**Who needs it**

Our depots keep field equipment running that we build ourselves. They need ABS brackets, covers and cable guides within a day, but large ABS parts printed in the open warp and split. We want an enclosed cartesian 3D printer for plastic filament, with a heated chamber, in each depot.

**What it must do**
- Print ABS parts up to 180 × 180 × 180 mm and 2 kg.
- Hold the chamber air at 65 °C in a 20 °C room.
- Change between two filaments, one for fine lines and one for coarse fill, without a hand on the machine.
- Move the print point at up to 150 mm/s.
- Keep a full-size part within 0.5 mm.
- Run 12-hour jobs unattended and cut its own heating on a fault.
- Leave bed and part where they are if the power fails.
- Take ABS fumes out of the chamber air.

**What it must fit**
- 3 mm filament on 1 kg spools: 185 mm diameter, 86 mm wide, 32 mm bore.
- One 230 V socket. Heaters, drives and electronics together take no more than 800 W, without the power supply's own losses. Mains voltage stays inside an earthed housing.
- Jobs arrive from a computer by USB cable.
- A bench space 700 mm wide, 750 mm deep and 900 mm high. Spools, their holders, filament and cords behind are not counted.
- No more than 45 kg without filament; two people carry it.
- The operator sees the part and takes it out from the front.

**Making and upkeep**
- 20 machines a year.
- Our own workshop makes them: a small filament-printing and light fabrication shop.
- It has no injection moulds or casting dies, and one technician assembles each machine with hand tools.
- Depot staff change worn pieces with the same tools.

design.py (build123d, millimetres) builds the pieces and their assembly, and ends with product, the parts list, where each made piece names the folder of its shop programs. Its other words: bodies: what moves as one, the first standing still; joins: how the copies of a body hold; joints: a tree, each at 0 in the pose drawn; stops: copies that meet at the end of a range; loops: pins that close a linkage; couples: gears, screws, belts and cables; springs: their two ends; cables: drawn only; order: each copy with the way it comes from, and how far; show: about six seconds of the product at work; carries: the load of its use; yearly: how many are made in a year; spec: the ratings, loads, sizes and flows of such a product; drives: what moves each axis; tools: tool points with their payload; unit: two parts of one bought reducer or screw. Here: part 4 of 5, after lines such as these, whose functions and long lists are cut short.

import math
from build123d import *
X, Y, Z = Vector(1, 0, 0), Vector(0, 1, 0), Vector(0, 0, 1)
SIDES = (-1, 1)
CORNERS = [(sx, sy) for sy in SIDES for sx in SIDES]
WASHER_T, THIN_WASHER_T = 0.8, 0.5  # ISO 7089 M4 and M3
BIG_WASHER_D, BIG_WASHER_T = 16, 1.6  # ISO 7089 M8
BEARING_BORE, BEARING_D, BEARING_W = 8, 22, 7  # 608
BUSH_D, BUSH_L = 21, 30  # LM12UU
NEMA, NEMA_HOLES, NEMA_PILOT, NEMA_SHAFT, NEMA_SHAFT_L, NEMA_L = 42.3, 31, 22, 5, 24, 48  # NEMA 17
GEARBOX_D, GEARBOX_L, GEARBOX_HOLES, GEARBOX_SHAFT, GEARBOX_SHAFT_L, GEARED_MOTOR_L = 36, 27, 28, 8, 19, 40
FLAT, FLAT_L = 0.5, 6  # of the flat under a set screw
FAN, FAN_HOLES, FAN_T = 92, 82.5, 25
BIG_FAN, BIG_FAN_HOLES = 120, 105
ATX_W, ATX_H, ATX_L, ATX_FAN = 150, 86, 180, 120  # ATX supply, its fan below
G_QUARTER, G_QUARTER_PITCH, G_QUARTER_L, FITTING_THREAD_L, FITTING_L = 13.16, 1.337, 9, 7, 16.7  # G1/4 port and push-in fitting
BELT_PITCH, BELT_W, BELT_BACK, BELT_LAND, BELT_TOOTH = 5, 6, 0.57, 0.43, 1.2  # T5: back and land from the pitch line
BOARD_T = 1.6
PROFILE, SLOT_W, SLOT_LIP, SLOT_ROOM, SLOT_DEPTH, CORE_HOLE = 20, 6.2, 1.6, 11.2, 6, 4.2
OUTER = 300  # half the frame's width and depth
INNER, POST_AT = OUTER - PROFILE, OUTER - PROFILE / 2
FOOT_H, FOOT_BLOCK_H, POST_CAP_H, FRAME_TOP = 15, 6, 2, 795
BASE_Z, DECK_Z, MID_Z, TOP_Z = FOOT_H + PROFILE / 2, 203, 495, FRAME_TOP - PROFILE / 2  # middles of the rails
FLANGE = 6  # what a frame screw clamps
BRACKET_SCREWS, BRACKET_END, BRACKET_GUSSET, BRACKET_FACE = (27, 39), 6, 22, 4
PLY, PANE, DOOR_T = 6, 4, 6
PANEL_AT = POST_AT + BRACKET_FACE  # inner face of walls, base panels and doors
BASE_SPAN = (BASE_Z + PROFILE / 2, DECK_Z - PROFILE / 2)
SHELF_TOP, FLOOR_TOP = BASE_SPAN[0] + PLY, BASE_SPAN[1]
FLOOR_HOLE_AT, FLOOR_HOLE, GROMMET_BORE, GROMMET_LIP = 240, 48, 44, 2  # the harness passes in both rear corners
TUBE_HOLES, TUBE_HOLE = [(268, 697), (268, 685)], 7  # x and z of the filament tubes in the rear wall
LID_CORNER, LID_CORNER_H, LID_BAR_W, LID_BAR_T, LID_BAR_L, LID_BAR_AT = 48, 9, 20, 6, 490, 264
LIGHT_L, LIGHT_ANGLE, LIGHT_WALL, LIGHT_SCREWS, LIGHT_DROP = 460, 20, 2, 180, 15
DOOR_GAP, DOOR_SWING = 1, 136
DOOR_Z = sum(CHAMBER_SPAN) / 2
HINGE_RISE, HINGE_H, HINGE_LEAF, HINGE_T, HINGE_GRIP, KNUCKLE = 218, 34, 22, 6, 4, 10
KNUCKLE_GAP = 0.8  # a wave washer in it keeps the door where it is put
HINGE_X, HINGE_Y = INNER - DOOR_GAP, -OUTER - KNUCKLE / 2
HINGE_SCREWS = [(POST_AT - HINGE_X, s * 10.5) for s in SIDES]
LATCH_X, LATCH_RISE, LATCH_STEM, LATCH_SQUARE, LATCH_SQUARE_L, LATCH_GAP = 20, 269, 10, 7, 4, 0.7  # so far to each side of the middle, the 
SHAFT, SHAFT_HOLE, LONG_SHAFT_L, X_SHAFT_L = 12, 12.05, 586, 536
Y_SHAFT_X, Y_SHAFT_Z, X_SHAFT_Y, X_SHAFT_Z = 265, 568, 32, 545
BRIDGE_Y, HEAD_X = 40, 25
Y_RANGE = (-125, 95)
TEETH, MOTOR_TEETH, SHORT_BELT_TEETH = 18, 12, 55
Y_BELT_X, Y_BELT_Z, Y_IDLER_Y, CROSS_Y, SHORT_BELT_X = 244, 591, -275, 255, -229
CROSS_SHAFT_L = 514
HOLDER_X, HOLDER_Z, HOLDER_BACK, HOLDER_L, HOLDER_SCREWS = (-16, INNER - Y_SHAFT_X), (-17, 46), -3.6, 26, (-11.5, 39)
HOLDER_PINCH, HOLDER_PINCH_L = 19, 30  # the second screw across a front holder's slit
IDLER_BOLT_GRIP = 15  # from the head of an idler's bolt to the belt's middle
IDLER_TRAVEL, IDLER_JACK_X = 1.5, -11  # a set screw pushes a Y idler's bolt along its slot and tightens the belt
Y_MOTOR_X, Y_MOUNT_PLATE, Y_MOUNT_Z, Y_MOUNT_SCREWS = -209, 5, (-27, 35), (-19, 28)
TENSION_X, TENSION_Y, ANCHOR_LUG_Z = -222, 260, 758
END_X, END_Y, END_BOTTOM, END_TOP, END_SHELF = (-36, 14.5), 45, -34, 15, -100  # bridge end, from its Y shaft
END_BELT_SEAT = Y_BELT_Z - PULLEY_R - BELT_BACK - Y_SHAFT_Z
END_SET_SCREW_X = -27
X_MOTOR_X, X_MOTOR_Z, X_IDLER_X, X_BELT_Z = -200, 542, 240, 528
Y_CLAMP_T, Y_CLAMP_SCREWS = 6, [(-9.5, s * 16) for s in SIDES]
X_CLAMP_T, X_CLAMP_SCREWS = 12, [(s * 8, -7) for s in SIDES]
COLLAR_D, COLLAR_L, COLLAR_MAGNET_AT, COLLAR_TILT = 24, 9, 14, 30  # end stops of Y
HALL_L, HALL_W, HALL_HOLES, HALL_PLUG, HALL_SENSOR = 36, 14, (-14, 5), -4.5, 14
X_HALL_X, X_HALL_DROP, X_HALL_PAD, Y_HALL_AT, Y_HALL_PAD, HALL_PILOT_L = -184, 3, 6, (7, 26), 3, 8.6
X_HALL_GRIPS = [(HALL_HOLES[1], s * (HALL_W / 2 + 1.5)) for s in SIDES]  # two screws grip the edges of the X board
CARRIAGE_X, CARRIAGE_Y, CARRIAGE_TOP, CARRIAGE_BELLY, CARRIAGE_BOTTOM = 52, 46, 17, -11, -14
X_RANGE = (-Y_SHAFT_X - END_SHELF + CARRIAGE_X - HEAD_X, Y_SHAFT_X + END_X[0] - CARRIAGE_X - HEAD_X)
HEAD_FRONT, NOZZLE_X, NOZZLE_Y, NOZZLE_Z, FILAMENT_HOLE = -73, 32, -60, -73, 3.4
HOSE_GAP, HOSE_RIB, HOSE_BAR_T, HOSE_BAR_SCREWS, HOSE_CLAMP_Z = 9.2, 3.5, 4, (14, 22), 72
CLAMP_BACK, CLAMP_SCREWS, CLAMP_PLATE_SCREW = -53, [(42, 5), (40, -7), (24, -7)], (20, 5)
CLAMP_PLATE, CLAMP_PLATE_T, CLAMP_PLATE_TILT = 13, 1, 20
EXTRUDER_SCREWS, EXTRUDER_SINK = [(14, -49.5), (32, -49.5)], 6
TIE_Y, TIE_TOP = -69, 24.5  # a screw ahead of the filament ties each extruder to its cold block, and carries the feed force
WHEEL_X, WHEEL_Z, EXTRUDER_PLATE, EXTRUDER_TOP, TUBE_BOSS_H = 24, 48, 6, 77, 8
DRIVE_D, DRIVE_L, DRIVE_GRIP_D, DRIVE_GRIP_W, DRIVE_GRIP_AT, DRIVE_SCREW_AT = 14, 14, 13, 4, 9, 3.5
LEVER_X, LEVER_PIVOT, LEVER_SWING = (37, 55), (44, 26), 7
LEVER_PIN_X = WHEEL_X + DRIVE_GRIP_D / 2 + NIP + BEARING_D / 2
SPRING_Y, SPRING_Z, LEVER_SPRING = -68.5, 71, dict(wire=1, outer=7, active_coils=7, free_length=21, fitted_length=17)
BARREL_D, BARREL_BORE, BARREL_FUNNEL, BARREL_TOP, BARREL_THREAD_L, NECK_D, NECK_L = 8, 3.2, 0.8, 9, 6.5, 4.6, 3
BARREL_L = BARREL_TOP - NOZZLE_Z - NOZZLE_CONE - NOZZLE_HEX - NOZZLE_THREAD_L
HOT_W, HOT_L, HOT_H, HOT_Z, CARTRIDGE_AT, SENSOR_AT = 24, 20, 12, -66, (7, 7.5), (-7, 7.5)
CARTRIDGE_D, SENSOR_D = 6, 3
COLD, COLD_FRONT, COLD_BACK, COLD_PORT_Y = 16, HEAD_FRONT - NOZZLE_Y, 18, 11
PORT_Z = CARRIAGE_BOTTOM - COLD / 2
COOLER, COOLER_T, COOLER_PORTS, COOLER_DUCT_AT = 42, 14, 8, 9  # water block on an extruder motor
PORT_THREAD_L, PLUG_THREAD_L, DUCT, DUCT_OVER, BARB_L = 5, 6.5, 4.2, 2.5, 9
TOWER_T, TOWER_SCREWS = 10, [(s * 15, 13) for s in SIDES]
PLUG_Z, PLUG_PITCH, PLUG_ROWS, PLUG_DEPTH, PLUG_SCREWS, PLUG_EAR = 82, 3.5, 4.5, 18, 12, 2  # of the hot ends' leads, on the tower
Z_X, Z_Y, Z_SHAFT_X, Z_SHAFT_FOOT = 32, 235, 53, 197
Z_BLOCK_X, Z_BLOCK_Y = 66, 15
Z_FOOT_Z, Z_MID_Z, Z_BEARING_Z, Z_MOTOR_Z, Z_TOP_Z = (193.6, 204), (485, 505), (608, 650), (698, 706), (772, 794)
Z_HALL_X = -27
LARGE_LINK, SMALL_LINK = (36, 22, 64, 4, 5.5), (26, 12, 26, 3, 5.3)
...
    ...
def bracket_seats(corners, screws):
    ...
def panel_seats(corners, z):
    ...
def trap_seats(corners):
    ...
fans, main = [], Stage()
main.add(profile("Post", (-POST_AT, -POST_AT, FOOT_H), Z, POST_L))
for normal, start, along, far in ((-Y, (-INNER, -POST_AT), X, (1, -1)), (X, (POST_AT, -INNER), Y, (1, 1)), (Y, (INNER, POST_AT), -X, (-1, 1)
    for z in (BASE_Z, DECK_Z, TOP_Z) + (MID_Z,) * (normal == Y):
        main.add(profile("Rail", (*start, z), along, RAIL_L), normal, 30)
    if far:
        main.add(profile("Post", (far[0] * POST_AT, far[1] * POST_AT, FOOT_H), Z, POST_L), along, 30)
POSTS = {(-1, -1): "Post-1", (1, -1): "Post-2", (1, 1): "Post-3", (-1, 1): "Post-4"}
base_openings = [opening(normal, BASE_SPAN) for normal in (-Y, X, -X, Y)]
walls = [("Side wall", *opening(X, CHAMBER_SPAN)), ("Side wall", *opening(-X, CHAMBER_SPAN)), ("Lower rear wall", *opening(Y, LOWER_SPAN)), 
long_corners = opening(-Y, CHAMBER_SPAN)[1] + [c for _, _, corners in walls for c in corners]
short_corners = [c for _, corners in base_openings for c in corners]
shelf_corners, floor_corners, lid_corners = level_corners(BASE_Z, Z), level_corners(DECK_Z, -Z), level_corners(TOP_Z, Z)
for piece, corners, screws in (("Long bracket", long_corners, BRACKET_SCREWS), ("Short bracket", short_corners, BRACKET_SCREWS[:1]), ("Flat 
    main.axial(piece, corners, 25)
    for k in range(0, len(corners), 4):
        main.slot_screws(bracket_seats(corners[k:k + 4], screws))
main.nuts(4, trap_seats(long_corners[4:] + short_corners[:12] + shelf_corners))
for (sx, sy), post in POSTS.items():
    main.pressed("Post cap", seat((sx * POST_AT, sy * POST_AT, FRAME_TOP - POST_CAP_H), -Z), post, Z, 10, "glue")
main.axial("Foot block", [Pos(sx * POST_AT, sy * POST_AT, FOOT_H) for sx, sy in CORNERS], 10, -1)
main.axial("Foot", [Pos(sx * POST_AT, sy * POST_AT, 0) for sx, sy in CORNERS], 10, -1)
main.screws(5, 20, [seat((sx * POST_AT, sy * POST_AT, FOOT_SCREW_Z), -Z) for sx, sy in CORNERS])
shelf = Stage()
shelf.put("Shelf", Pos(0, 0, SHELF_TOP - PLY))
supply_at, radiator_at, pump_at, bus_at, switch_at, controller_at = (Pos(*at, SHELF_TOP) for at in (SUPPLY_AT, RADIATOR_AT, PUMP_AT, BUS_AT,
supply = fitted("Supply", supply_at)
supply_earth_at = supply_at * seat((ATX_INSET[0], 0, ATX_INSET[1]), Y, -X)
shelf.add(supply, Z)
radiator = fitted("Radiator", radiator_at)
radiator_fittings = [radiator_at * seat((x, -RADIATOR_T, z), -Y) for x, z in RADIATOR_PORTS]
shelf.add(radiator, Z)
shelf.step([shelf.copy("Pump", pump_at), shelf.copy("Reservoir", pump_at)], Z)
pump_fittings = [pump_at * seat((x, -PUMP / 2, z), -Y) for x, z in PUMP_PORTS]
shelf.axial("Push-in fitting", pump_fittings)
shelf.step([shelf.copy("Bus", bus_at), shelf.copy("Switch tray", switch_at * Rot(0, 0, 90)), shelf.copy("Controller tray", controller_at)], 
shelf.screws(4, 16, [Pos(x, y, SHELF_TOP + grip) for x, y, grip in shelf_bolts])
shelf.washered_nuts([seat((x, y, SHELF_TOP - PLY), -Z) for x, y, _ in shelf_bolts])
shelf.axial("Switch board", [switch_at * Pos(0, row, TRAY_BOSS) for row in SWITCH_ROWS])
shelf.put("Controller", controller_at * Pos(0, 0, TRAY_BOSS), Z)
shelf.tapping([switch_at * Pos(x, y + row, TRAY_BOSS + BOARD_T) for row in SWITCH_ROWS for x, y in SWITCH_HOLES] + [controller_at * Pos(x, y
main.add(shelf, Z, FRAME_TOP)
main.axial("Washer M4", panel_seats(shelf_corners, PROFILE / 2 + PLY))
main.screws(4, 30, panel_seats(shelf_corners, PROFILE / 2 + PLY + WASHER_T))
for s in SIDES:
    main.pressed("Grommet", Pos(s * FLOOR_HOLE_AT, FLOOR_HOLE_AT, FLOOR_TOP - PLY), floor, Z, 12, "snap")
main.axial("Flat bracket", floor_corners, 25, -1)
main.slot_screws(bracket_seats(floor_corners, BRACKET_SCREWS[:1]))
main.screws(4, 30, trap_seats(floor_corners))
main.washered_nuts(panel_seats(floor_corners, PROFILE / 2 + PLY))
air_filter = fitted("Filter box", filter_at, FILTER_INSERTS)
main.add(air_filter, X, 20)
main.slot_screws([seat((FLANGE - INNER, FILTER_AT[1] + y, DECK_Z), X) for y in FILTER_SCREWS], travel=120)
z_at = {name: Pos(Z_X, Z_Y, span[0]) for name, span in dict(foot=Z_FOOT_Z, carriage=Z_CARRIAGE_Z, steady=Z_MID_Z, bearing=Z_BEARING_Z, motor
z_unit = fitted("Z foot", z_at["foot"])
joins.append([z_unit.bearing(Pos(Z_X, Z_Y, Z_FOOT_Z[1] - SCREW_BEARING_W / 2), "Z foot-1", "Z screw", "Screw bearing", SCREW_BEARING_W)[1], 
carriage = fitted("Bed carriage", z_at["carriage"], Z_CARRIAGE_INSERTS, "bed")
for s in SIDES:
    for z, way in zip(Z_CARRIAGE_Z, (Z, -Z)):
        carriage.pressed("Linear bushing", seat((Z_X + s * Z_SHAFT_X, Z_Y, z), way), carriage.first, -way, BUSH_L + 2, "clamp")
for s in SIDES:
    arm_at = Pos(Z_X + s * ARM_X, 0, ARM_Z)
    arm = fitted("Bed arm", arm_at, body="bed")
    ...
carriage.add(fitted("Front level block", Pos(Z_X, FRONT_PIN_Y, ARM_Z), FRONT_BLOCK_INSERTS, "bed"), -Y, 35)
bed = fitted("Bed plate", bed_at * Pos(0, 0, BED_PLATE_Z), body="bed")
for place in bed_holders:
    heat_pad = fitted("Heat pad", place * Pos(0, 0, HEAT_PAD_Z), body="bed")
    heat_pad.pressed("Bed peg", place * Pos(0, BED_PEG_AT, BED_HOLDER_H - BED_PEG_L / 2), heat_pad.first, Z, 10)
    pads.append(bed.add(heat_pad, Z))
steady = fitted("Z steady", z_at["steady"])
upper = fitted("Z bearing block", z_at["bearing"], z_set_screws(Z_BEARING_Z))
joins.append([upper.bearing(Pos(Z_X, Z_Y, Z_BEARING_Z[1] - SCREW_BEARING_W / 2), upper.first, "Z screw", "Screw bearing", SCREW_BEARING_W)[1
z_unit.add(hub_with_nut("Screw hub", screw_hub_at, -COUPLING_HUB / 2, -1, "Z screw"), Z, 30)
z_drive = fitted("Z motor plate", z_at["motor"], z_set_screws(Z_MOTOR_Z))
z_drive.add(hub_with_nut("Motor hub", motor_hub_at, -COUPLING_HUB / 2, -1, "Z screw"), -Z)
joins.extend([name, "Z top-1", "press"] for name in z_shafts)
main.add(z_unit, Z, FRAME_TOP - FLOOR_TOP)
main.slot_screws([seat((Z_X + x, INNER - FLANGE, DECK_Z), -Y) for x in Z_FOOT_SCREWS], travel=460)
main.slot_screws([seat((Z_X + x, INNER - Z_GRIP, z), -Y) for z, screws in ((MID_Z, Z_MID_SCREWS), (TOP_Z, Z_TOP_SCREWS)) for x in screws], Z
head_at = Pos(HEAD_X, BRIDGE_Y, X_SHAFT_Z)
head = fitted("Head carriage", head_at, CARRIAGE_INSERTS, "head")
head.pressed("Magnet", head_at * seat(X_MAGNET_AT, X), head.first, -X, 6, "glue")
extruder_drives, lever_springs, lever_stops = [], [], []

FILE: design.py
for s, hand, feed, tip in ((-1, "Left", "E1", "Fine nozzle"), (1, "Right", "E2", "Coarse nozzle")):
    extruder = fitted(f"{hand} extruder body", head_at, EXTRUDER_INSERTS if s > 0 else mirrored(EXTRUDER_INSERTS), "head")
    gearbox_at, wheel_at = (head_at * seat((s * WHEEL_X, -CARRIAGE_Y, WHEEL_Z), -Y, across) for across in (X, s * X))
    geared = [extruder.copy("Gearbox", gearbox_at), extruder.copy("Geared motor", gearbox_at), extruder.copy("Gearbox shaft", wheel_at, feed)]
    extruder.step(geared, Y, 25)
    extruder.screws(3, 10, [head_at * seat((s * x, EXTRUDER_FACE, z), -Y) for x, z in GEARBOX_SCREWS])
    extruder.put("Drive wheel", wheel_at * Pos(0, 0, GEARBOX_SHAFT_L - DRIVE_L), -Y, 25, feed)
    extruder.set_screw(3, 4, wheel_at * seat((GEARBOX_SHAFT / 2 - FLAT, 0, GEARBOX_SHAFT_L - DRIVE_L + DRIVE_SCREW_AT), X), feed)
    hinge(feed, "head", head_at * seat((s * WHEEL_X, NOZZLE_Y, WHEEL_Z), s * Y))
    extruder_drives.append((feed, [geared[0], geared[2]]))

    cooler_at = gearbox_at * seat((0, 0, GEARED_BACK), -Z, -X)
    cooler = fitted("Motor cooler", cooler_at, body="head")
    cooler.set_screw(5, 5, cooler_at * seat((0, COOLER / 2 - 5, COOLER_T - COOLER_DUCT_AT), Y))  # a plug, set in thread sealant
    cooler.axial("Barb", [cooler_at * Pos(0, t * COOLER_PORTS, COOLER_T) for t in SIDES])
    extruder.add(cooler, Y)
    extruder.screws(3, 50, [cooler_at * Pos(x, y, COOLER_T) for x, y in square(NEMA_HOLES)[::3]])
    head.add(extruder, Z)
    head.screws(3, 30, [head_at * seat((s * x, y, CARRIAGE_BOTTOM + EXTRUDER_SINK), -Z) for x, y in EXTRUDER_SCREWS])

    on_filament = head_at * Pos(s * NOZZLE_X, NOZZLE_Y, 0)
    hot_end = fitted("Barrel", on_filament * Pos(0, 0, NOZZLE_Z + NOZZLE_L), body="head")
    cold_at = on_filament * Pos(0, 0, PORT_Z)
    cold_block = hot_end.put("Cold block", cold_at, Z, BARREL_L)
    hot_end.set_screw(3, 8, cold_at * seat((0, -BARREL_D / 2, 0), -Y))
    hot_end.axial("Barb", [cold_at * seat((-s * COLD / 2, COLD_PORT_Y, 0), -s * X), cold_at * seat((0, COLD_BACK, 0), Y)])
    hot_end.set_screw(5, 5, cold_at * seat((s * (COLD / 2 - 5), COLD_PORT_Y, 0), s * X))  # a plug, set in thread sealant
    hot_end.pressed("Barrel sleeve", cold_at * Pos(0, 0, -COLD / 2), cold_block, -Z, 35, "glue")
    hot_at = on_filament * seat((0, 0, HOT_Z), Z, -s * X)
    hot_end.put("Heater block", hot_at, -Z)
    hot_end.put(tip, on_filament * Pos(0, 0, NOZZLE_Z), -Z)
    for piece, (x, z), d, length in (("Cartridge heater", CARTRIDGE_AT, CARTRIDGE_D, 4), ("Thermistor", SENSOR_AT, SENSOR_D, 6)):
        hot_end.put(piece, hot_at * seat((x, -HOT_L / 2, z), Y), -Y, 25)
        hot_end.set_screw(3, length, hot_at * seat((x, 0, z - d / 2 + 0.02), -Z))
    joins.append([head.put(f"{hand} barrel clamp", head_at, -Y), head.add(hot_end, -Z, 30), "clamp"])
    head.screws(3, 25, [head_at * seat((s * x, HEAD_FRONT + CLAMP_PLATE_T, z), -Y) for x, z in CLAMP_SCREWS])
    plate_at = head_at * seat((s * CLAMP_PLATE_SCREW[0], HEAD_FRONT, CLAMP_PLATE_SCREW[1]), -Y, X) * Rot(0, 0, s * CLAMP_PLATE_TILT)
    head.put("Clamp plate", plate_at, -Y)
    head.screws(3, 25, [plate_at * Pos(0, 0, CLAMP_PLATE_T)])
    tie_at = head_at * Pos(s * NOZZLE_X, TIE_Y, TIE_TOP)
    head.put("Washer M3", tie_at, Z, 60)
    head.screws(3, 45, [tie_at * Pos(0, 0, THIN_WASHER_T)], travel=100)

    lever = fitted(f"{hand} idler lever", head_at, body=f"{feed} lever")
    idler_at = head_at * seat((s * LEVER_PIN_X, NOZZLE_Y, WHEEL_Z), Y)
    idler_face = idler_at * Pos(0, 0, -BEARING_W / 2)
    lever.step([lever.copy("Bearing outer ring", idler_face, f"{feed} idler"), lever.copy("Bearing inner ring", idler_face)], s * X, 25)
    lever.pressed("Lever pin", head_at * seat((s * LEVER_PIN_X, EXTRUDER_FACE - 0.3, WHEEL_Z), -Y), lever.first, Y, 20)
    head.add(lever, s * X, 25)
    pivot_at = head_at * seat((s * LEVER_PIVOT[0], HEAD_FRONT, LEVER_PIVOT[1]), -Y)
    head.put("Pivot sleeve", pivot_at * Pos(0, 0, HEAD_FRONT - EXTRUDER_FACE), -Y, 25)
    head.put("Washer M3", pivot_at, -Y)
    head.screws(3, 25, [pivot_at * Pos(0, 0, THIN_WASHER_T)])
    spring_at = head_at * seat((s * LEVER_X[1], SPRING_Y, SPRING_Z), s * X)
    coil = head.put("Lever spring", spring_at, s * X)
    head.put("Washer M3", spring_at * Pos(0, 0, LEVER_SPRING["fitted_length"]), s * X)
    head.screws(3, 55, [spring_at * Pos(0, 0, LEVER_SPRING["fitted_length"] + THIN_WASHER_T)])
    hinge(f"{feed} lever", "head", head_at * seat((s * LEVER_PIVOT[0], NOZZLE_Y, LEVER_PIVOT[1]), s * Y), range=[0, LEVER_SWING])
    hinge(f"{feed} idler", f"{feed} lever", idler_at)
    lever_springs.append({"copy": coil, "from": [f"{feed} lever", point_of(spring_at)], "to": ["head", point_of(spring_at, (0, 0, LEVER_SPRING["fitted_length"]))]})
    lever_stops += [{"joint": f"{feed} lever", "at": 0, "between": [lever.first, extruder.first]}, {"joint": f"{feed} lever", "at": LEVER_SWING, "between": [lever.first, head.first]}]
head.add(fitted("Hose guide", head_at, HOSE_GUIDE_INSERTS, "head"), -Y, 30)
head.put("Hose clamp", head_at * seat((0, HEAD_FRONT, HOSE_CLAMP_Z), -Y, X), -Y)
head.screws(3, 8, [head_at * seat((x, HEAD_FRONT - HOSE_BAR_T, z), -Y) for x, z in ((-HOSE_BAR_SCREWS[0], HOSE_BAR_SCREWS[1]), HOSE_BAR_SCREWS, (0, HOSE_CLAMP_Z))])
tower, plug_at = fitted("Chain tower", head_at, body="head"), head_at * Pos(0, CARRIAGE_Y, PLUG_Z)
tower.put("Head plug", plug_at, -Y)
tower.tapping([plug_at * seat((0, -PLUG_EAR, s * PLUG_SCREWS), -Y) for s in SIDES])
head.add(tower, Y, 30)
head.screws(3, 16, [head_at * seat((x, CARRIAGE_Y + TOWER_T, z), Y) for x, z in TOWER_SCREWS])


# ---------------------------------------------------------------- bridge
def idler_on_bolt(stage, place, name, on, spacer=False):
    """An idler with its bearing, on an M8 bolt whose head is trapped behind it; z points from the bolt's head to its nut."""
    stage.put("Hex bolt M8x30", place * seat((0, 0, -IDLER_BOLT_GRIP), -Z, X), -axis_of(place), 45)
    if spacer:
        stage.put("Washer M8", place * Pos(0, 0, -BEARING_W / 2 - IDLER_SPACER_T - BIG_WASHER_T), axis_of(place))
        stage.put("Idler spacer", place * Pos(0, 0, -BEARING_W / 2 - IDLER_SPACER_T), axis_of(place))
    unit = fitted("Idler", place, body=name)
    unit.bearing(place, unit.first, on)
    stage.add(unit, axis_of(place))
    stage.axial("Lock nut M8", [place * Pos(0, 0, BEARING_W / 2)], 13)  # drawn up to 1.5 N m only, as the bolt's head bears on ABS
    hinge(name, on, place)
    return unit.first


def pulley_on_flat(stage, piece, place, body, **way_in):
    name = stage.add(hub_with_nut(piece, place, PULLEY_SCREW_Z, 1, body), **way_in)
    stage.set_screw(3, 10, place * seat((NEMA_SHAFT / 2 - FLAT, 0, PULLEY_SCREW_Z), X), body)
    return name


gantry = Stage("bridge")
gantry.add(head)
gantry.axial("X shaft", [seat((-X_SHAFT_L / 2, BRIDGE_Y + s * X_SHAFT_Y, X_SHAFT_Z), X) for s in SIDES], X_SHAFT_L)
end_at = {s: Pos(s * Y_SHAFT_X, BRIDGE_Y, Y_SHAFT_Z) for s in SIDES}
ends = {-1: fitted("Left bridge end", end_at[-1], mirrored(END_INSERTS + WIDTH_INSERTS), "bridge"), 1: fitted("Right bridge end", end_at[1], END_INSERTS, "bridge")}
for s in SIDES:
    bushings(ends[s], [end_at[s] * seat((0, t * END_Y, 0), -t * Y) for t in SIDES], [end_at[s] * seat(mouth, out) for _, mouth, out in END_BUSH_LOCKS], END_TOP - BUSH_D / 2)
x_motor_at, x_pulley_at = (seat((X_MOTOR_X, BRIDGE_Y, z), -Z, X) for z in (X_MOTOR_Z, X_BELT_Z))
x_motor = ends[-1].stepper(x_motor_at, "X motor")
ends[-1].screws(3, 8, [x_motor_at * Pos(x, y, X_MOTOR_SINK) for x, y in square(NEMA_HOLES)])
pulley_on_flat(ends[-1], "X pulley", x_pulley_at, "X motor", way=-Z)
x_hall_at = seat((X_HALL_X, BRIDGE_Y - END_Y - X_HALL_PAD, X_SHAFT_Z - X_HALL_DROP), -Y, X)
y_hall_at = end_at[-1] * seat((-Y_HALL_AT[0], Y_HALL_AT[1], END_TOP + Y_HALL_PAD), Z, Y)
ends[-1].hall_board(x_hall_at, X_HALL_GRIPS)
ends[-1].hall_board(y_hall_at)
slider = fitted("Idler slider", Pos(X_IDLER_X, BRIDGE_Y, X_SHAFT_Z), SLIDER_INSERTS, "bridge")
x_idler = idler_on_bolt(slider, seat((X_IDLER_X, BRIDGE_Y, X_BELT_Z), -Z, X), "X idler", "bridge")
ends[1].add(slider, -X, 40)
for s in SIDES:
    gantry.add(ends[s], s * X, 110)
    for t in SIDES:
        gantry.set_screw(3, 6, end_at[s] * seat((s * END_SET_SCREW_X, t * X_SHAFT_Y, X_DROP - SHAFT / 2), -Z))
gantry.put("X belt", Pos(X_MOTOR_X, BRIDGE_Y, X_BELT_Z - BELT_W / 2), in_place="wound")
gantry.put("X belt clamp", head_at * Pos(0, 0, CARRIAGE_BELLY), -Z, 20, "head")
gantry.screws(3, 16, [head_at * seat((x, y, CARRIAGE_BELLY - X_CLAMP_T), -Z) for x, y in X_CLAMP_SCREWS], "head")
slide("X", "bridge", "head", (HEAD_X, BRIDGE_Y - X_SHAFT_Y, X_SHAFT_Z), X, X_RANGE)
hinge("X motor", "bridge", Pos(X_MOTOR_X, BRIDGE_Y, X_MOTOR_Z))

# ---------------------------------------------------------------- Y axis
gantry.body = "frame"
y_shafts = dict(zip(SIDES, gantry.axial("Guide shaft", [seat((s * Y_SHAFT_X, -LONG_SHAFT_L / 2, Y_SHAFT_Z), Y) for s in SIDES], LONG_SHAFT_L)))
for s, t in ((-1, 1), (1, 1), (1, -1)):
    collar_at = seat((s * Y_SHAFT_X, BRIDGE_Y + t * END_Y + Y_RANGE[t > 0], Y_SHAFT_Z), t * Y, (-s * math.tan(math.radians(COLLAR_TILT)), 0, -1))
    collar = fitted("Stop collar", collar_at, COLLAR_INSERTS)
    if s < 0:
        collar.pressed("Magnet", collar_at * Pos(-COLLAR_MAGNET_AT, 0, 0), collar.first, -Y, 6, "glue")
    gantry.add(collar, t * Y, 170)
    gantry.set_screw(3, 6, collar_at * seat((SHAFT / 2, 0, COLLAR_L / 2), X))
y_idlers = {}
for sx, sy in CORNERS:
    holder = fitted(f"{'Rear' if sy > 0 else 'Front'} {'right' if sx > 0 else 'left'} holder", seat((sx * Y_SHAFT_X, sy * POST_AT, Y_SHAFT_Z), Z, -sy * X),
                    [] if sy > 0 else JACK_INSERTS if sx > 0 else mirrored(JACK_INSERTS))
    if sy > 0:
        holder.bearing(seat((sx * (Y_SHAFT_X + HOLDER_X[0] + BEARING_W / 2), CROSS_Y, Y_BELT_Z), -sx * X), holder.first, "cross shaft")
    else:
        y_idlers[sx] = idler_on_bolt(holder, seat((sx * Y_BELT_X, Y_IDLER_Y, Y_BELT_Z), -sx * X, -Y), f"Y idler {'right' if sx > 0 else 'left'}", "frame", True)
        holder.set_screw(3, 8, seat((sx * (Y_SHAFT_X + IDLER_JACK_X), Y_IDLER_Y + BEARING_BORE / 2, Y_BELT_Z), Y))
    joins.append([gantry.add(holder, sy * Y, 35), y_shafts[sx], "clamp"])
    if sy < 0:
        pinch = (HOLDER_PINCH - POST_AT, Y_SHAFT_Z + HOLDER_SCREWS[0])
        gantry.nuts(4, [seat((sx * (Y_SHAFT_X + PINCH_NUT_X), *pinch), sx * X, Y)])
        gantry.screws(4, HOLDER_PINCH_L, [seat((sx * (Y_SHAFT_X + HOLDER_X[0]), *pinch), -sx * X)])
main.add(gantry, -Y, 2 * OUTER)
for sx, sy in CORNERS:
    main.slot_screws([seat((sx * (Y_SHAFT_X + HOLDER_X[0]), sy * POST_AT, Y_SHAFT_Z + z), -sx * X) for z in HOLDER_SCREWS], height(HOLDER_X))
main.thumb_screw(30, end_at[1] * seat((END_X[1], 0, X_DROP), X), "bridge", pulls=True)
main.screws(3, 12, [seat((-X_SHAFT_L / 2 - 12, BRIDGE_Y - X_SHAFT_Y, X_SHAFT_Z), -X)], "bridge")
y_pulleys = {s: seat((s * Y_BELT_X, CROSS_Y, Y_BELT_Z), -s * X, -Y) for s in SIDES}
main.add(hub_with_nut("Double pulley", y_pulleys[-1], SECOND_RIM + PULLEY_SCREW_Z, 1, "cross shaft"), Z, 210)
main.add(hub_with_nut("Y pulley", y_pulleys[1], PULLEY_SCREW_Z, 1, "cross shaft"), Z, 210)
main.put("Cross shaft", seat((-CROSS_SHAFT_L / 2, CROSS_Y, Y_BELT_Z), X, -Y), X, CROSS_SHAFT_L + 50, "cross shaft")
for s, rim in ((-1, SECOND_RIM), (1, 0)):
    main.set_screw(3, 8, y_pulleys[s] * seat((BEARING_BORE / 2 - FLAT, 0, rim + PULLEY_SCREW_Z), X), "cross shaft")

y_mount_at = Pos(Y_MOTOR_X, CROSS_Y, Y_MOTOR_Z)
y_drive = fitted("Y motor mount", y_mount_at, Y_MOUNT_INSERTS)
short_run = SHORT_BELT_C * math.cos(math.radians(SHORT_BELT_SLOPE))
groove = math.radians(90 - SHORT_BELT_SLOPE - (BELT_PITCH / 2 - short_run) % BELT_PITCH * 360 / (MOTOR_TEETH * BELT_PITCH))
groove_way = Z * math.cos(groove) - Y * math.sin(groove)
y_motor_at = y_mount_at * seat((0, 0, 0), -X, Y)
y_motor = y_drive.stepper(y_motor_at, "Y motor", y_mount_at * seat((0, 0, 0), -X, groove_way))
y_drive.screws(3, 8, [y_motor_at * Pos(x, y, Y_MOUNT_PLATE) for x, y in square(NEMA_HOLES)])
pulley_on_flat(y_drive, "Y motor pulley", seat((SHORT_BELT_X, CROSS_Y, Y_MOTOR_Z), X, groove_way), "Y motor", path=[[-19.5, 0, 0], [0, 0, -45]])
main.add(y_drive, -Y, 60)
main.slot_screws([seat((-POST_AT, INNER - FLANGE, Y_MOTOR_Z + z), -Y) for z in Y_MOUNT_SCREWS])
main.put("Tension anchor", Pos(TENSION_X, TENSION_Y, ANCHOR_LUG_Z), -Y, 40)
main.slot_screws([seat((TENSION_X + s * ANCHOR_SCREWS, INNER - FLANGE, TOP_Z), -Y) for s in SIDES])
main.thumb_screw(40, Pos(TENSION_X, TENSION_Y, ANCHOR_LUG_Z), pulls=True)
# The short belt is endless: it is hung on the double pulley before the cross shaft goes in, and only laid over the motor's pulley here
main.put("Short belt", seat((SHORT_BELT_X - BELT_W / 2, CROSS_Y, Y_BELT_Z), X, Z), in_place="wound")
y_belts, y_clamps = {}, {}
for s in SIDES:
    y_belts[s] = main.put("Y belt", seat((s * Y_BELT_X - BELT_W / 2, CROSS_Y, Y_BELT_Z), X, -Y), in_place="wound")
    clamp_at = seat((s * Y_BELT_X, BRIDGE_Y, Y_SHAFT_Z + END_BELT_SEAT), Z, s * X)
    y_clamps[s] = main.put("Y belt clamp", clamp_at, body="bridge", path=[[0, 0, 16], [-s * 20, 0, 0]])
    main.screws(3, 10, [clamp_at * Pos(x, y, Y_CLAMP_T) for x, y in Y_CLAMP_SCREWS], "bridge")
slide("Y", "frame", "bridge", (Y_SHAFT_X, BRIDGE_Y, Y_SHAFT_Z), Y, Y_RANGE)
hinge("cross shaft", "frame", seat((0, CROSS_Y, Y_BELT_Z), X))
hinge("Y motor", "frame", y_mount_at * seat((0, 0, 0), X))

# ---------------------------------------------------------------- heaters
heaters = {}
for sx, sy in CORNERS:
    at = heaters[sx, sy] = seat((sx * HEATER_X, sy * HEATER_Y, HEATER_Z), -sx * sy * Z, sx * X)
    heater = fitted("Heat sink", at * Pos(0, FAN_T, 0))
    heater.put("Resistor", at * Pos(0, FAN_T + SINK_DEPTH, 0), -sy * Y)
    heater.screws(4, 10, [at * seat((x, FAN_T + SINK_DEPTH + RESISTOR_FOOT, z), Y) for x, z in RESISTOR_HOLES])
    cut_out_at = at * seat((SINK / 2, FAN_T + CUT_OUT_AT, 0), X, Z)
    heater.put("Cut-out", cut_out_at, sx * X)
    heater.screws(3, 8, [cut_out_at * Pos(s * CUT_OUT_HOLES / 2, 0, CUT_OUT_LUG) for s in SIDES])
    heater.fan("Heater fan frame", "Heater impeller", at * seat((0, 0, 0), Y, X), f"heater fan {len(heaters)}", sy * Y)
    heater.put("Heater bracket", at, sy * Y)
    heater.axial("Stainless screw M4x35", [at * seat((x, -HEATER_WEB * (x > 0), z), -Y) for x, z in square(FAN_HOLES)], 37)  # they lead little heat into the bracket
    main.add(heater, -sx * X, 20)
    main.slot_screws([at * seat((INNER - HEATER_X - FLANGE, HEATER_Y - POST_AT, s * HEATER_SCREWS), -X) for s in SIDES])

# ---------------------------------------------------------------- cable chains and clips
loops, chain_bodies = [], {}


def chain(name, size, spots, resting, carrier):
    """Snaps the links together. The first ones rest on the frame; the two screws of the last close the loop on the carrier."""
    sizes, (bend, back), screws = (LARGE_LINK, LARGE_STOPS, LARGE_LINK_SCREWS) if size == "Large" else (SMALL_LINK, SMALL_STOPS, SMALL_LINK_SCREWS)
    last, before = len(spots) - 1, None
    chain_bodies[name] = ["frame" if k < resting else f"{name} {k}" for k in range(last + 1)]
    for k, (place, body) in enumerate(zip(spots, chain_bodies[name])):
        copy = main.put(f"{size} end link" if k in (0, last) else f"{size} link", place, axis_of(spots[k + (k in (0, last - 1))], X), sizes[1] + 3, body)
        if before:
            joins.append([copy, before, "snap"])
        if k >= resting:
            turn = math.degrees(math.asin(axis_of(spots[k - 1], X).cross(axis_of(place, X)).dot(axis_of(place))))
            hinge(body, chain_bodies[name][k - 1], place, limp=True, range=[round(-bend - turn), round(back - turn)])
        if k in (0, last):
            seats = [place * seat((sizes[0] / 2, sizes[1] / 2 - LINK_BAR, s * screws), -Y) for s in SIDES]
            main.screws(3, 5, seats) if (name, k) == ("Y chain", 0) else main.tapping(seats, carrier if k else "frame", sizes[1] + 14)
        before = copy
    loops.extend({"between": [body, carrier], "at": point_of(screw, (0, 0, -depth)), "axis": list(axis_of(screw))} for screw, depth in zip(seats, (0, 9)))
    return spots


def heading(angle, u, v):
    return u * math.cos(math.radians(angle)) + v * math.sin(math.radians(angle))


for s, piece in ((-1, "Front tray clip"), (1, "Rear tray clip")):
    main.put(piece, Pos(-INNER, s * POST_AT, TRAY_TOP - TRAY_T), X)
main.slot_screws([seat((FLANGE - INNER, s * POST_AT, TRAY_TOP - TRAY_T + TRAY_CLIP_SCREW), X) for s in SIDES])
main.put("Chain tray", Pos(TRAY_X, 0, TRAY_TOP - TRAY_T / 2), -Y, 2 * OUTER)
main.tapping([Pos(TRAY_X, s * TRAY_SCREW_Y, TRAY_TOP) for s in SIDES])
main.put("Chain foot", Pos(Z_CHAIN_X, INNER, DECK_Z), -Y, 60)
main.slot_screws([seat((Z_CHAIN_X, INNER - FLANGE, DECK_Z), -Y)], travel=80)
main.put("Chain anchor", Pos(POST_AT, INNER, HEAD_CHAIN_Z), -Y)
main.slot_screws([seat((POST_AT, INNER - FLANGE, HEAD_CHAIN_Z + s * ANCHOR_RISE), -Y) for s in SIDES])
y_links = chain("Y chain", "Small", [seat((Y_CHAIN_X, *p), X, heading(a, Y, Z)) for p, a in zip(Y_CHAIN, Y_CHAIN_WAYS)], Y_CHAIN_RESTING, "bridge")
z_links = chain("Z chain", "Small", [seat((Z_CHAIN_X, *p), -X, heading(a, Y, Z)) for p, a in zip(Z_CHAIN, Z_CHAIN_WAYS)], Z_CHAIN_RESTING, "bed")
head_links = chain("head chain", "Large", [seat((*p, HEAD_CHAIN_Z), Z, heading(a, X, Y)) for p, a in zip(HEAD_CHAIN, HEAD_CHAIN_WAYS)], 1, "head")

rail_clips = [(rail, (s * INNER, y, DECK_Z), -s * X) for s, rail, ys in zip(SIDES, ("Rail-12", "Rail-5"), SIDE_CLIPS) for y in ys]
rail_clips += [("Rail-8", (REAR_CLIP, INNER, DECK_Z), -Y)] + [("Rail-9", (x, INNER, TOP_Z), -Y) for x in TOP_CLIPS]
for s, heights, back in zip(SIDES, POST_CLIPS, BACK_POST_CLIPS):
    for z in heights:
        main.pressed("Cable clip", seat((s * POST_AT, INNER, z), -Y, -s * Z), POSTS[s, 1], -Y, 8, "snap")
    main.pressed("Cable clip", seat((s * POST_AT, OUTER, back), Y, -s * Z), POSTS[s, 1], Y, 8, "snap")
main.pressed("Cable clip", seat((-INNER, POST_AT, DATA_CLIP), X, -Z), POSTS[-1, 1], X, 8, "snap")
for rail, x, z in [("Rail-8", x, DECK_Z) for x in BACK_DECK_CLIPS] + [("Rail-7", BACK_BASE_CLIP, BASE_Z)]:
    main.pressed("Cable clip", seat((x, OUTER, z), Y, -X), rail, Y, 8, "snap")
for rail, at, out in rail_clips:
    way = [out * 130, Z * 25, -Y * 2 * OUTER] if at[2] == DECK_Z else [out * 8]
    joins.append([main.put("Cable clip", seat(at, out, Z.cross(out)), path=[list(move) for move in way]), rail, "snap"])

# ---------------------------------------------------------------- lights, chamber sensor and earth
for s in SIDES:
    light_at = seat((s * INNER, 0, TOP_Z - LIGHT_DROP), s * Y, -s * X)
    light = fitted("Light carrier", light_at)
    light.pressed("LED strip", light_at * Pos(LIGHT_ANGLE / 2 + 2, 0, 0), light.first, -Z, 5, "glue")
    main.add(light, -s * X)
    main.slot_screws([light_at * seat((LIGHT_WALL, LIGHT_DROP, t * LIGHT_SCREWS), X) for t in SIDES], LIGHT_WALL)
sensor_at = Pos(SENSOR_X, INNER, TOP_Z)
sensor = fitted("Sensor holder", sensor_at)
sensor.pressed("Chamber sensor", sensor_at * seat(PROBE_AT, -X), sensor.first, -X, 10, "glue")
main.add(sensor, -Y, 40)
main.slot_screws([sensor_at * seat((0, -SENSOR_FLANGE, 0), -Y)], SENSOR_FLANGE, 40)
earth_at = Pos(EARTH_X, POST_AT, BASE_SPAN[0])
main.put("Earth lug", earth_at, Z)
main.slot_screws([earth_at * Pos(0, 0, LUG_T)], LUG_T)

# ---------------------------------------------------------------- doors
door_stops = []
for s, hand in ((-1, "Left"), (1, "Right")):
    name, leaf = f"{hand.lower()} door", f"{hand} hinge leaf"
    pins = [Pos(s * HINGE_X, HINGE_Y, DOOR_Z + t * HINGE_RISE) for t in SIDES]
    pane = fitted(f"{hand} door", seat((s * HINGE_X, -PANEL_AT, DOOR_Z), -Y, -s * X), body=name)
    door_leaves = [pane.copy(leaf, pin * Rot(0, 180, 0)) for pin in pins]
    pane.step(door_leaves, -Y)
    door_screws = pane.screws(4, 14, [pin * seat((-s * u, KNUCKLE / 2 - HINGE_GRIP, v), -Y) for pin in pins for u, v in HINGE_SCREWS])
    pane.nuts(4, [pin * seat((-s * u, KNUCKLE / 2 + DOOR_T, v), Y) for pin in pins for u, v in HINGE_SCREWS])
    main.add(pane, -Y)
    main.step([main.copy(leaf, pin) for pin in pins], -Y)
    brakes = [main.copy("Hinge washer", pin * Pos(0, 0, -KNUCKLE_GAP / 2)) for pin in pins]
    main.step(brakes, -Y)
    post_screws = main.slot_screws([pin * seat((s * u, KNUCKLE / 2 - HINGE_GRIP, v), -Y) for pin in pins for u, v in HINGE_SCREWS], HINGE_GRIP)
    main.screws(4, 40, [pin * Pos(0, 0, HINGE_H / 2) for pin in pins])
    main.axial("Lock nut M4", [pin * seat((0, 0, -HINGE_H / 2), -Z) for pin in pins])
    hinge(name, "frame", seat((s * HINGE_X, HINGE_Y, DOOR_Z), s * Z), range=[0, DOOR_SWING], holds_by=[brakes[0], door_leaves[0]], after={f"{hand.lower()} {level} latch": 180 for level in ("lower", "upper")})
    door_stops += [{"joint": name, "at": 0, "between": [pane.first, f"Long bracket-{1 + (s > 0)}"]}, {"joint": name, "at": DOOR_SWING, "between": [door_screws[0], post_screws[0]]}]
for t, hand in ((-1, "left"), (1, "right")):
    for s, level in ((-1, "lower"), (1, "upper")):
        name = f"{hand} {level} latch"
        latch_at = seat((t * LATCH_X, -OUTER, DOOR_Z + s * LATCH_RISE), -Y, X if s > 0 else -Z)
        main.put("Latch tongue", latch_at, body=name, path=[[0, 0, -s * 40], [0, 80, 0], [OUTER + 40, 0, 0]])
        washer = main.put("Latch washer", latch_at, -Y, 10, f"{hand} door")
        knob = main.put("Latch knob", latch_at, -Y, 20, name)
        main.screws(3, 30, [latch_at * Pos(0, 0, LATCH_SCREW_Z)], name)
        main.put("Lock nut M3", latch_at * seat((0, 0, TONGUE_END), -Z), body=name, path=[[0, 60, 0], [0, 0, -s * 35], [OUTER + 40, 0, 0]])
        hinge(name, f"{hand} door", latch_at, holds_by=[washer, knob])

# ---------------------------------------------------------------- walls, lid and spools
for corner in lid_corners:
    lid_bracket = fitted("Flat bracket", corner)
    lid_bracket.nuts(4, trap_seats([corner]))
    main.add(lid_bracket, Z, 25)

main.slot_screws(bracket_seats(lid_corners, BRACKET_SCREWS[:1]))
for piece, place, corners in walls:
    main.put(piece, place, axis_of(place))
main.screws(4, 20, panel_seats(long_corners[4:], BRACKET_FACE + PANE))
main.axial("Base panel", [place for place, _ in base_openings[:3]], 20)
main.axial("Washer M4", panel_seats(short_corners[:12], BRACKET_FACE + PLY))
main.screws(4, 25, panel_seats(short_corners[:12], BRACKET_FACE + PLY + WASHER_T))
main.put("Lid", Pos(0, 0, FRAME_TOP), Z)
main.axial("Lid bar", [seat(way * LID_BAR_AT + Z * (FRAME_TOP + PANE + LID_BAR_T / 2), Z, Z.cross(way)) for way in (-Y, X, -X)])
main.axial("Lid corner", panel_seats(lid_corners, PROFILE / 2 + PANE))
main.screws(4, 35, panel_seats(lid_corners, PROFILE / 2 + PANE + LID_CORNER_H))
SPOOL_Z = MID_Z + (ARBOR_D - SPOOL_BORE) / 2
for s in SIDES:
    arbor_at = seat((s * SPOOL_X, OUTER, MID_Z), Y, X)
    arbor = main.put("Spool arbor", arbor_at, Y)
    main.slot_screws([arbor_at * Pos(t * ARBOR_SCREWS, 0, FLANGE) for t in SIDES])
    spool_at = seat((s * SPOOL_X, OUTER + ARBOR_SHOULDER + 0.5, SPOOL_Z), Y, X)
    reel = [main.copy("Spool", spool_at), main.copy("Filament", spool_at)]
    main.step(reel, path=[[0, 0, (SPOOL_BORE - ARBOR_D) / 2], [0, SPOOL_W + 20, 0]])
    joins.append([reel[0], arbor, "rests"])  # it rolls on the peg as the filament is drawn off


# ================================================================ cables, hoses and filament tubes
BEND = 22  # a cable bends as wide as its runs allow, up to this radius
TUBE_BEND = 45  # of the guide tubes on the head: the filament is nowhere bent tighter than on its spool
RED, BLACK, GREY, YELLOW, HOSE, PTFE, EARTH = "#c2232b rubber", "black rubber", "#4a4a50 rubber", "#d8b92c rubber", "#dfe3dc plastic", "white plastic", "#8fae2a rubber"
MOTOR_CABLE, POWER_WIRE, SENSOR_CABLE, THIN_LEAD, HOSE_D, TUBE_D = 4, 3, 2.5, 1.6, 4, 5


def run(body, *corners, at=Pos(), bend=BEND):
    """Straight runs between corners, joined by arcs."""
    points = [Vector(point_of(at, corner)) for corner in corners]
    ways = [(b - a).normalized() for a, b in zip(points, points[1:])]
    lengths = [(b - a).length for a, b in zip(points, points[1:])]
    tangents = [0] + [math.tan(math.radians(a.get_angle(b)) / 2) for a, b in zip(ways, ways[1:])] + [0]
    radii = [min(bend, 0.98 * length / max(a + b, 0.01)) for length, a, b in zip(lengths, tangents, tangents[1:])]
    through = [(points[0], ways[0])]
    for k, corner in enumerate(points[1:-1]):
        reach = min(radii[k:k + 2]) * tangents[k + 1]
        through += [(corner - ways[k] * reach, ways[k]), (corner + ways[k + 1] * reach, ways[k + 1])] if reach > 0.5 else []
    through.append((points[-1], ways[-1]))
    kept = [pair for k, pair in enumerate(through) if k in (0, len(through) - 1) or min((pair[0] - through[k - 1][0]).length, (pair[0] - points[-1]).length) > 1.5]
    return [[body, [round(v, 2) for v in point], [round(v, 4) for v in way]] for point, way in kept]


def in_chain(name, links, sizes, lane):
    """Through the middle of every link but the first and the last."""
    return [[body, point_of(place, (sizes[0] / 2, *lane)), list(axis_of(place, X))] for body, place in list(zip(chain_bodies[name], links))[1:-1]]


def cable(d, finish, *parts):
    cables.append({"d": d, "finish": finish, "through": [point for part in parts for point in part]})


def over(start, end, rise):
    """Up from one terminal, across, and down to another."""
    z = max(start[2], end[2]) + rise
    return run("frame", start, (*start[:2], z), (*end[:2], z), end)


def from_base(terminal, side, spot):
    """Corners from a terminal, along under the chamber floor, to a spot in one of its holes."""
    x, y, z = side * (FLOOR_HOLE_AT + spot[0]), FLOOR_HOLE_AT + spot[1], 136 + 4 * (len(cables) % 7)
    return [terminal, (*terminal[:2], z), (x - 12 * side, y - 75, z), (x, y, z)], x, y


def up_the_post(terminal, lane, top):
    """Corners from a terminal, through the right floor hole and up the clips of the rear post."""
    corners, x, y = from_base(terminal, 1, (2 * (lane[0] - 287) + 5, lane[1] - 260))
    return corners + [(x, y, 204), (*lane, 252), (*lane, top)]


def along_rail(terminal, side, out, end):
    """Corners from a terminal, through a floor hole and forward in the clips of a side rail."""
    corners, x, y = from_base(terminal, side, (out - 252, 0))
    return corners + [(x, y, FLOOR_TOP + 6), (side * out, 180, FLOOR_TOP + 6), (side * out, end, FLOOR_TOP + 6)]


motor_plugs = dict(zip(("X", "Y", "Z", "E1", "E2"), (point_of(controller_at, (x, 32.5, TRAY_BOSS + 10)) for x in DRIVER_X)))
screw_terminals = [point_of(controller_at, (-50 + 10 * k, -31.5, TRAY_BOSS + 13)) for k in range(6)]
sensor_plugs = [point_of(controller_at, (15 + 6 * k, -32, TRAY_BOSS + 9)) for k in range(7)]
logic_plugs = [point_of(controller_at, (28 + 5 * k, -15, TRAY_BOSS + 9)) for k in range(6)]
bus_plus, bus_ground = ([point_of(bus_at, (s * BUS_ROW, y, BUS_H - 4)) for y in BUS_WAYS] for s in SIDES)
bus_pairs = [point_of(bus_at, (0, y, BUS_H)) for y in BUS_WAYS]


def switch_terminal(k, pad):
    return point_of(switch_at, (pad[0], SWITCH_ROWS[k] + pad[1], TRAY_BOSS + BOARD_T + 4))


# Supply: 230 V mains -> IEC inlet, fuse and mains switch of the ATX unit. The switch cuts everything.
#   Mains stays inside the unit's earthed case; an earth wire with a screw of its own at each end goes on to the frame.
# Rail: 5 V standby, 2 A from the ATX unit to the controller's logic, which holds PS_ON low. On a stop from the host, a reset, a lost sensor
#   or a runaway temperature it lets go, and the 12 V rail drops, even past a MOSFET that has failed short. Jobs come by the USB cable.
#   Bus, 20 A fuse -> controller, 12 V 13 A: five 2 A drivers, both hot ends, lights.
#   Bus, 15 A fuses -> five switch boards, 12 V 10 A each. A 5 V output of the controller switches each on; low, open or unpowered is off.
#   Bus, two 3 A fuses -> pump, radiator fan, filter fan and four heater fans, 1.6 A in all; they run whenever the rail is on.
# X motor: driver 1, four cores through the Y chain. Y and Z motors: drivers 2 and 3, up the right post and along the top rail.
#   These three are set to half their rated 1.2 A, and lose 2.4 W each: 85 C in a chamber of 70 C.
# E1 and E2 motors, 1.2 A: drivers 4 and 5, through the head chain. The steppers run open loop and have no encoders or brakes.
# Hot ends, 3.3 A each: heater outputs 1 and 2; their thermistors: inputs T0 and T1; all through the head chain to the head plug.
# Chamber heaters: switch boards 1 to 4 -> cut-out -> resistor -> back. Bed heater: switch board 5 -> Z chain -> its plug and thermal fuse; its thermistor: T2.
# Chamber probe: T3. Hall switches: end stop inputs, X and Y through the Y chain, Z down the right post.
# Water, with an inhibitor against corrosion: pump -> head chain -> left motor cooler -> left and right cold block -> right motor cooler -> head chain -> radiator -> pump.
#   In the base its hoses lie on the shelf, lower than every board and terminal.
cables = []

# ---------------------------------------------------------------- in the base
inlet, grommet = point_of(supply_at, (INLET_AT[0], 19, INLET_AT[1])), point_of(supply_at, (-40, -ATX_L - 4, 30))
cable(7, BLACK, run("frame", inlet, (inlet[0], 345, inlet[2]), (140, 520, 4), (235, 615, 4), (480, 520, 4), (640, 440, 4), bend=150))
case_lug, frame_lug = point_of(supply_earth_at, (LUG_L, 0, LUG_T)), point_of(earth_at, (LUG_L, 0, LUG_T))
cable(POWER_WIRE, EARTH, run("frame", case_lug, (case_lug[0] - 14, case_lug[1] + 3, case_lug[2]), (frame_lug[0] + 16, POST_AT, frame_lug[2] + 5), frame_lug))
x, y, z = grommet
plus, ground = (point_of(bus_at, (s * BUS_ROW, BUS_FEED, BUS_H + BUS_STUD_H - 2)) for s in SIDES)
cable(7, YELLOW, run("frame", (x - 5, y, z), (x - 5, plus[1], z), (plus[0] - 3, plus[1], z)))
cable(7, BLACK, run("frame", (x + 5, y, z), (x + 5, 45, z), (ground[0], 45, z), (ground[0], ground[1] + 3, z)))
cable(SENSOR_CABLE, GREY, run("frame", (x, y, z + 8), (x, 40, z + 8), (*logic_plugs[5][:2], 100), logic_plugs[5]))  # standby and PS_ON
usb, wall = point_of(controller_at, (USB_END, 0, TRAY_BOSS + USB_Z)), -264
cable(4.5, "white rubber", run("frame", usb, (wall, *usb[1:]), (wall, 215, usb[2]), (wall, 245, 146), (wall, 287, 146), (wall, 287, 80), (wall - 20, 350, 2.5), (-400, 370, 2.5), (-520, 330, 2.5), bend=40))
cable(6, RED, over(bus_pairs[0], screw_terminals[0], 60))
for k in range(5):
    for bus, pole, finish in ((bus_plus, SWITCH_IN[0], RED), (bus_ground, SWITCH_IN[1], BLACK)):
        cable(POWER_WIRE, finish, over(bus[k + 1], switch_terminal(k, pole), 25 + 5 * (finish == RED)))
    cable(THIN_LEAD, GREY, over(logic_plugs[k], switch_terminal(k, SWITCH_SIGNAL), 45))
pump_lead = point_of(pump_at, (-PUMP / 2, -PUMP / 2 + 8, PUMP_H - 8))
cable(SENSOR_CABLE, BLACK, run("frame", bus_pairs[6], (*bus_pairs[6][:2], 110), (128, 50, 110), (128, *pump_lead[1:]), pump_lead))
cable(SENSOR_CABLE, BLACK, run("frame", bus_pairs[6], (*bus_pairs[6][:2], 140), (-42, 70, 140), *[point_of(radiator_at, (x, FAN_T / 2, 100)) for x in (83, BIG_FAN / 2)]))
radiator_ports, pump_ports = ([point_of(place, (0, 0, FITTING_L - 2)) for place in fittings] for fittings in (radiator_fittings, pump_fittings))
HOSE_Z = SHELF_TOP + HOSE_D / 2 + 0.2


def to_shelf(port, y):
    """Corners from a fitting, down to the shelf and forward to y."""
    return [port, (port[0], port[1] - 25, port[2]), (port[0], port[1] - 95, HOSE_Z), (port[0], y, HOSE_Z)]


cable(HOSE_D, HOSE, run("frame", *to_shelf(radiator_ports[0], 66), *to_shelf(pump_ports[0], 66)[::-1]))


# ---------------------------------------------------------------- up the right post and through the head chain
def to_head(corners, lane):
    """From the last clip of the post, in at the open side of the first link, and through the chain."""
    x, y, _ = corners[-1]
    first, z = HEAD_CHAIN_START[0] + lane[0], HEAD_CHAIN_Z + lane[1]
    return (run("frame", *corners[:-1], (x, y, 638), (246, y + 18, 640), (236, y - 10, z + 5), (first, 240, z), (first, 222, z))
            + in_chain("head chain", head_links, LARGE_LINK, lane))


def off_chain(lane, reach, *corners, bend=BEND):
    """Out of the last link and on through corners on the head."""
    x, y, z = TOWER_LINK[0], TOWER_LINK[1] - LARGE_LINK[1] / 2 + lane[0], TOWER_LINK[2] + lane[1]
    return run("head", (x - 16, y, z), (x + reach, y, z), *corners, at=head_at, bend=bend)


COOLER_FACE = -CARRIAGE_Y - GEARED_BACK + COOLER_T + BARB_L  # the tips of the coolers' barbs
BARB_Y = NOZZLE_Y + COLD_PORT_Y
for k, (s, feed) in enumerate(((-1, "E1"), (1, "E2"))):
    lane, socket = (-4 + 8 * k, -25), (s * WHEEL_X, -CARRIAGE_Y - GEARED_BACK - 8, WHEEL_Z + NEMA / 2 + 2.5)
    cable(MOTOR_CABLE, RED, to_head(up_the_post(motor_plugs[feed], (284.6, 253.8 + 4.2 * k), 0), lane),
          off_chain(lane, 12 + 8 * k, (socket[0] + 16 - 16 * k, -18, 110), (socket[0], -18, socket[2] + 2), socket))
    leads = [(Vector(screw_terminals[1 + k]) + X * 2 * t, (289.6, 253.4 + 3.4 * k + 0.85 * t), (4, -21 + 3.4 * k + 0.85 * t), RED, 1 + t / 2, -70.5 + 0.85 * t, (CARTRIDGE_AT[0] + 1.2 * t, CARTRIDGE_AT[1])) for t in SIDES]
    for terminal, post_lane, lane, finish, pole, y, (x, z) in leads + [(sensor_plugs[k], (284.6, 269.5 + 1.8 * k), (-3, -21 + 2 * k), YELLOW, 3, -67, SENSOR_AT)]:
        tip = (s * (NOZZLE_X - x), NOZZLE_Y - HOT_L / 2, HOT_Z + z)
        lower, upper = ((s * pole * PLUG_PITCH, CARRIAGE_Y - PLUG_DEPTH, PLUG_Z + t * PLUG_ROWS) for t in SIDES)
        cable(THIN_LEAD, finish, to_head(up_the_post(tuple(terminal), post_lane, 0), lane), off_chain(lane, 28 + 4 * k, (upper[0] + 8, 6, 108), (upper[0], 6, upper[2]), upper))
        cable(THIN_LEAD, finish, run("head", lower, (lower[0], 0, lower[2]), (s * 6.3, -40, 100), (s * 6.3, y, 100), (s * 6.3, y, -24), (tip[0], tip[1] - 14, -44), (tip[0], tip[1] - 14, tip[2]), tip, at=head_at))

    lane, (x, y, z) = (0, -9 + 5 * k), (pump_ports[1], radiator_ports[1])[k]
    base = [(x, y, z), (x, y - 70, z)] if k == 0 else [(x, y, z), (x, y - 25, z), (x - 8, y - 95, HOSE_Z), (x - 8, 60, HOSE_Z), (240, 60, HOSE_Z), (240, 130, HOSE_Z)]
    corners = base[:-1] + up_the_post(base[-1], (284.6, 262.2 + 4.2 * k), 0)
    lower, upper = ((s * WHEEL_X, COOLER_FACE, WHEEL_Z + t * COOLER_PORTS) for t in SIDES)
    cable(HOSE_D, HOSE, to_head(corners, lane), off_chain(lane, 34 + 10 * k, (36 + 10 * k, 78 - 6 * k, 115), (lower[0], 78 - 6 * k, lower[2]), lower))
    cable(HOSE_D, HOSE, run("head", upper, (upper[0], 60, upper[2]), (s * 32, 60, 90), (s * 6.3, -20, 92), (s * 6.3, -60, 92), (s * 6.3, -60, 18), (s * 2.1, BARB_Y, -6), (s * 2.1, BARB_Y, PORT_Z), (s * (NOZZLE_X - COLD / 2 - BARB_L), BARB_Y, PORT_Z), at=head_at))

    (x, z), socket = TUBE_HOLES[k], (s * NOZZLE_X, NOZZLE_Y, EXTRUDER_TOP - 6)
    lane, reel = (-3, z - HEAD_CHAIN_Z), (s * (SPOOL_X + WINDING_D / 2), OUTER + ARBOR_SHOULDER + SPOOL_W / 4, SPOOL_Z - 30 * k)
    clip_x, clip_z, deck = s * (POST_AT + 3), BACK_POST_CLIPS[k], (BACK_DECK_CLIPS[-1], 322 - 10 * k, DECK_Z - 3)
    loop = ([(clip_x, 318, clip_z + 30), (clip_x, 318, clip_z - 40), (-130, 340, 205), (60, *deck[1:]), (250, *deck[1:]), (310, 440, 210), (385, 600, 340), (330, 480, 600), (x, 370, z)],
            [(clip_x, 318, clip_z - 32), (clip_x, 318, 615), (10, 335, 630), (10, 325, 250), (110, *deck[1:]), (240, *deck[1:]), (285, 410, 200), (322, 530, 300), (270, 500, 450), (x, 420, z)])[k]
    reach, sweep = ((60, [(66, -68, 172), (*socket[:2], 168)]), (35, [(*socket[:2], 126)]))[k]  # the left extruder's tube crosses over the other
    cable(TUBE_D, PTFE, run("frame", reel, *loop, (x, 280, z), (HEAD_CHAIN_START[0] + lane[0], 226, z), bend=250), in_chain("head chain", head_links, LARGE_LINK, lane),
          off_chain(lane, reach, *sweep, socket, bend=TUBE_BEND))
rear_barb = NOZZLE_Y + COLD_BACK + BARB_L
cable(HOSE_D, HOSE, run("head", (-NOZZLE_X, rear_barb, PORT_Z), (-NOZZLE_X, -18, -29), (NOZZLE_X, -18, -29), (NOZZLE_X, rear_barb, PORT_Z), at=head_at))


# ---------------------------------------------------------------- on up the post and along the top rail
def along_top(terminal, post_lane, k):
    """Corners behind the head chain and into the right clips of the top rail."""
    y = 271.5 - 4.5 * k
    return up_the_post(terminal, post_lane, 634) + [(256, 284 + 5 * k, 634), (256, 284 + 5 * k, 715), (238, y, CLIP_Z)], y


def under_z_top(y):
    """Corners from the clip right of the Z unit to the one left of it."""
    left, right = TOP_CLIPS[1:3]
    return [(right - 3, y, CLIP_Z), (right - 25, y, 760), (left + 28, y, 760), (left + 3, y, CLIP_Z)]


CLIP_Z = TOP_Z - 3
corners, y = along_top(motor_plugs["Z"], (289.6, 260.3), 0)
cable(MOTOR_CABLE, RED, run("frame", *corners, (TOP_CLIPS[2] - 5, y, CLIP_Z), (78, y, 756), (Z_X, y + 8, 752), (Z_X, Z_Y + NEMA / 2 + 5, Z_MOTOR_Z[1] + NEMA_L - 4.5), bend=14))
corners, y = along_top(motor_plugs["Y"], (289.6, 264.5), 1)
y_socket = (Y_MOTOR_X + NEMA_L - 4.5, CROSS_Y, Y_MOTOR_Z + NEMA / 2 + 5)
cable(MOTOR_CABLE, GREY, run("frame", *corners, *under_z_top(y), (y_socket[0] + 10, y, CLIP_Z), y_socket, bend=14))
for t, finish in ((-1, RED), (1, YELLOW)):
    lamps, y = [(s * (INNER - LIGHT_ANGLE / 2 - 2) + 2 * t, LIGHT_L / 2 - 5, TOP_Z - LIGHT_DROP - 1.3) for s in SIDES], 260 + t
    terminal = (screw_terminals[3][0] + 2 * t, *screw_terminals[3][1:])
    cable(THIN_LEAD, finish, run("frame", *up_the_post(terminal, (289.6 + 0.85 * t, 267.8), 627), (258 + t, 280, 640), (258 + t, 280, 715), (lamps[1][0], 255, 765), lamps[1]))
    cable(THIN_LEAD, finish, run("frame", lamps[1], (lamps[1][0] - 4, 248, 765), (245, y, 768), (234, y, CLIP_Z), *under_z_top(y), (-150, y, CLIP_Z), (-200, 238, 765), (lamps[0][0], 244, 765), lamps[0], bend=14))
z_hall = point_of(z_at["steady"] * seat((Z_HALL_X, -Z_BLOCK_Y, Z_HALL_Z), -Y, X), (HALL_PLUG, 0, BOARD_T))
cable(THIN_LEAD, RED, run("frame", *up_the_post(sensor_plugs[6], (286.4, 272), 470), (250, 271, 490), (125, 271, 495), (110, 205, 495), (z_hall[0], 205, z_hall[2]), z_hall))
probe = point_of(sensor_at, PROBE_AT)
cable(THIN_LEAD, GREY, run("frame", *up_the_post(sensor_plugs[3], (283.6, 273), 634), (252, 280, 638), (252, 280, 715), (225, *probe[1:]), probe))


# ---------------------------------------------------------------- through the Y chain and the Z chain
def to_bridge(terminal, k, lane):
    corners, x, y = from_base(terminal, -1, (8, 6 - 5 * k))
    post, track = (-287, 268 - 4.5 * k), Y_CHAIN_X + lane
    return (run("frame", *corners, (x, y, 206), (*post, 256), (*post, 478), (track, 280 - 2 * k, 478), (track, 262, Y_CHAIN_START[1]), (track, 236, Y_CHAIN_START[1]))
            + in_chain("Y chain", y_links, SMALL_LINK, (0, lane)))


y_end, z_end = Y_CHAIN[-1]
x_socket = (X_MOTOR_X, BRIDGE_Y + NEMA / 2 + 5, X_MOTOR_Z + NEMA_L - 4.5)
x_hall, y_hall = (point_of(place, (HALL_PLUG, 0, BOARD_T)) for place in (x_hall_at, y_hall_at))
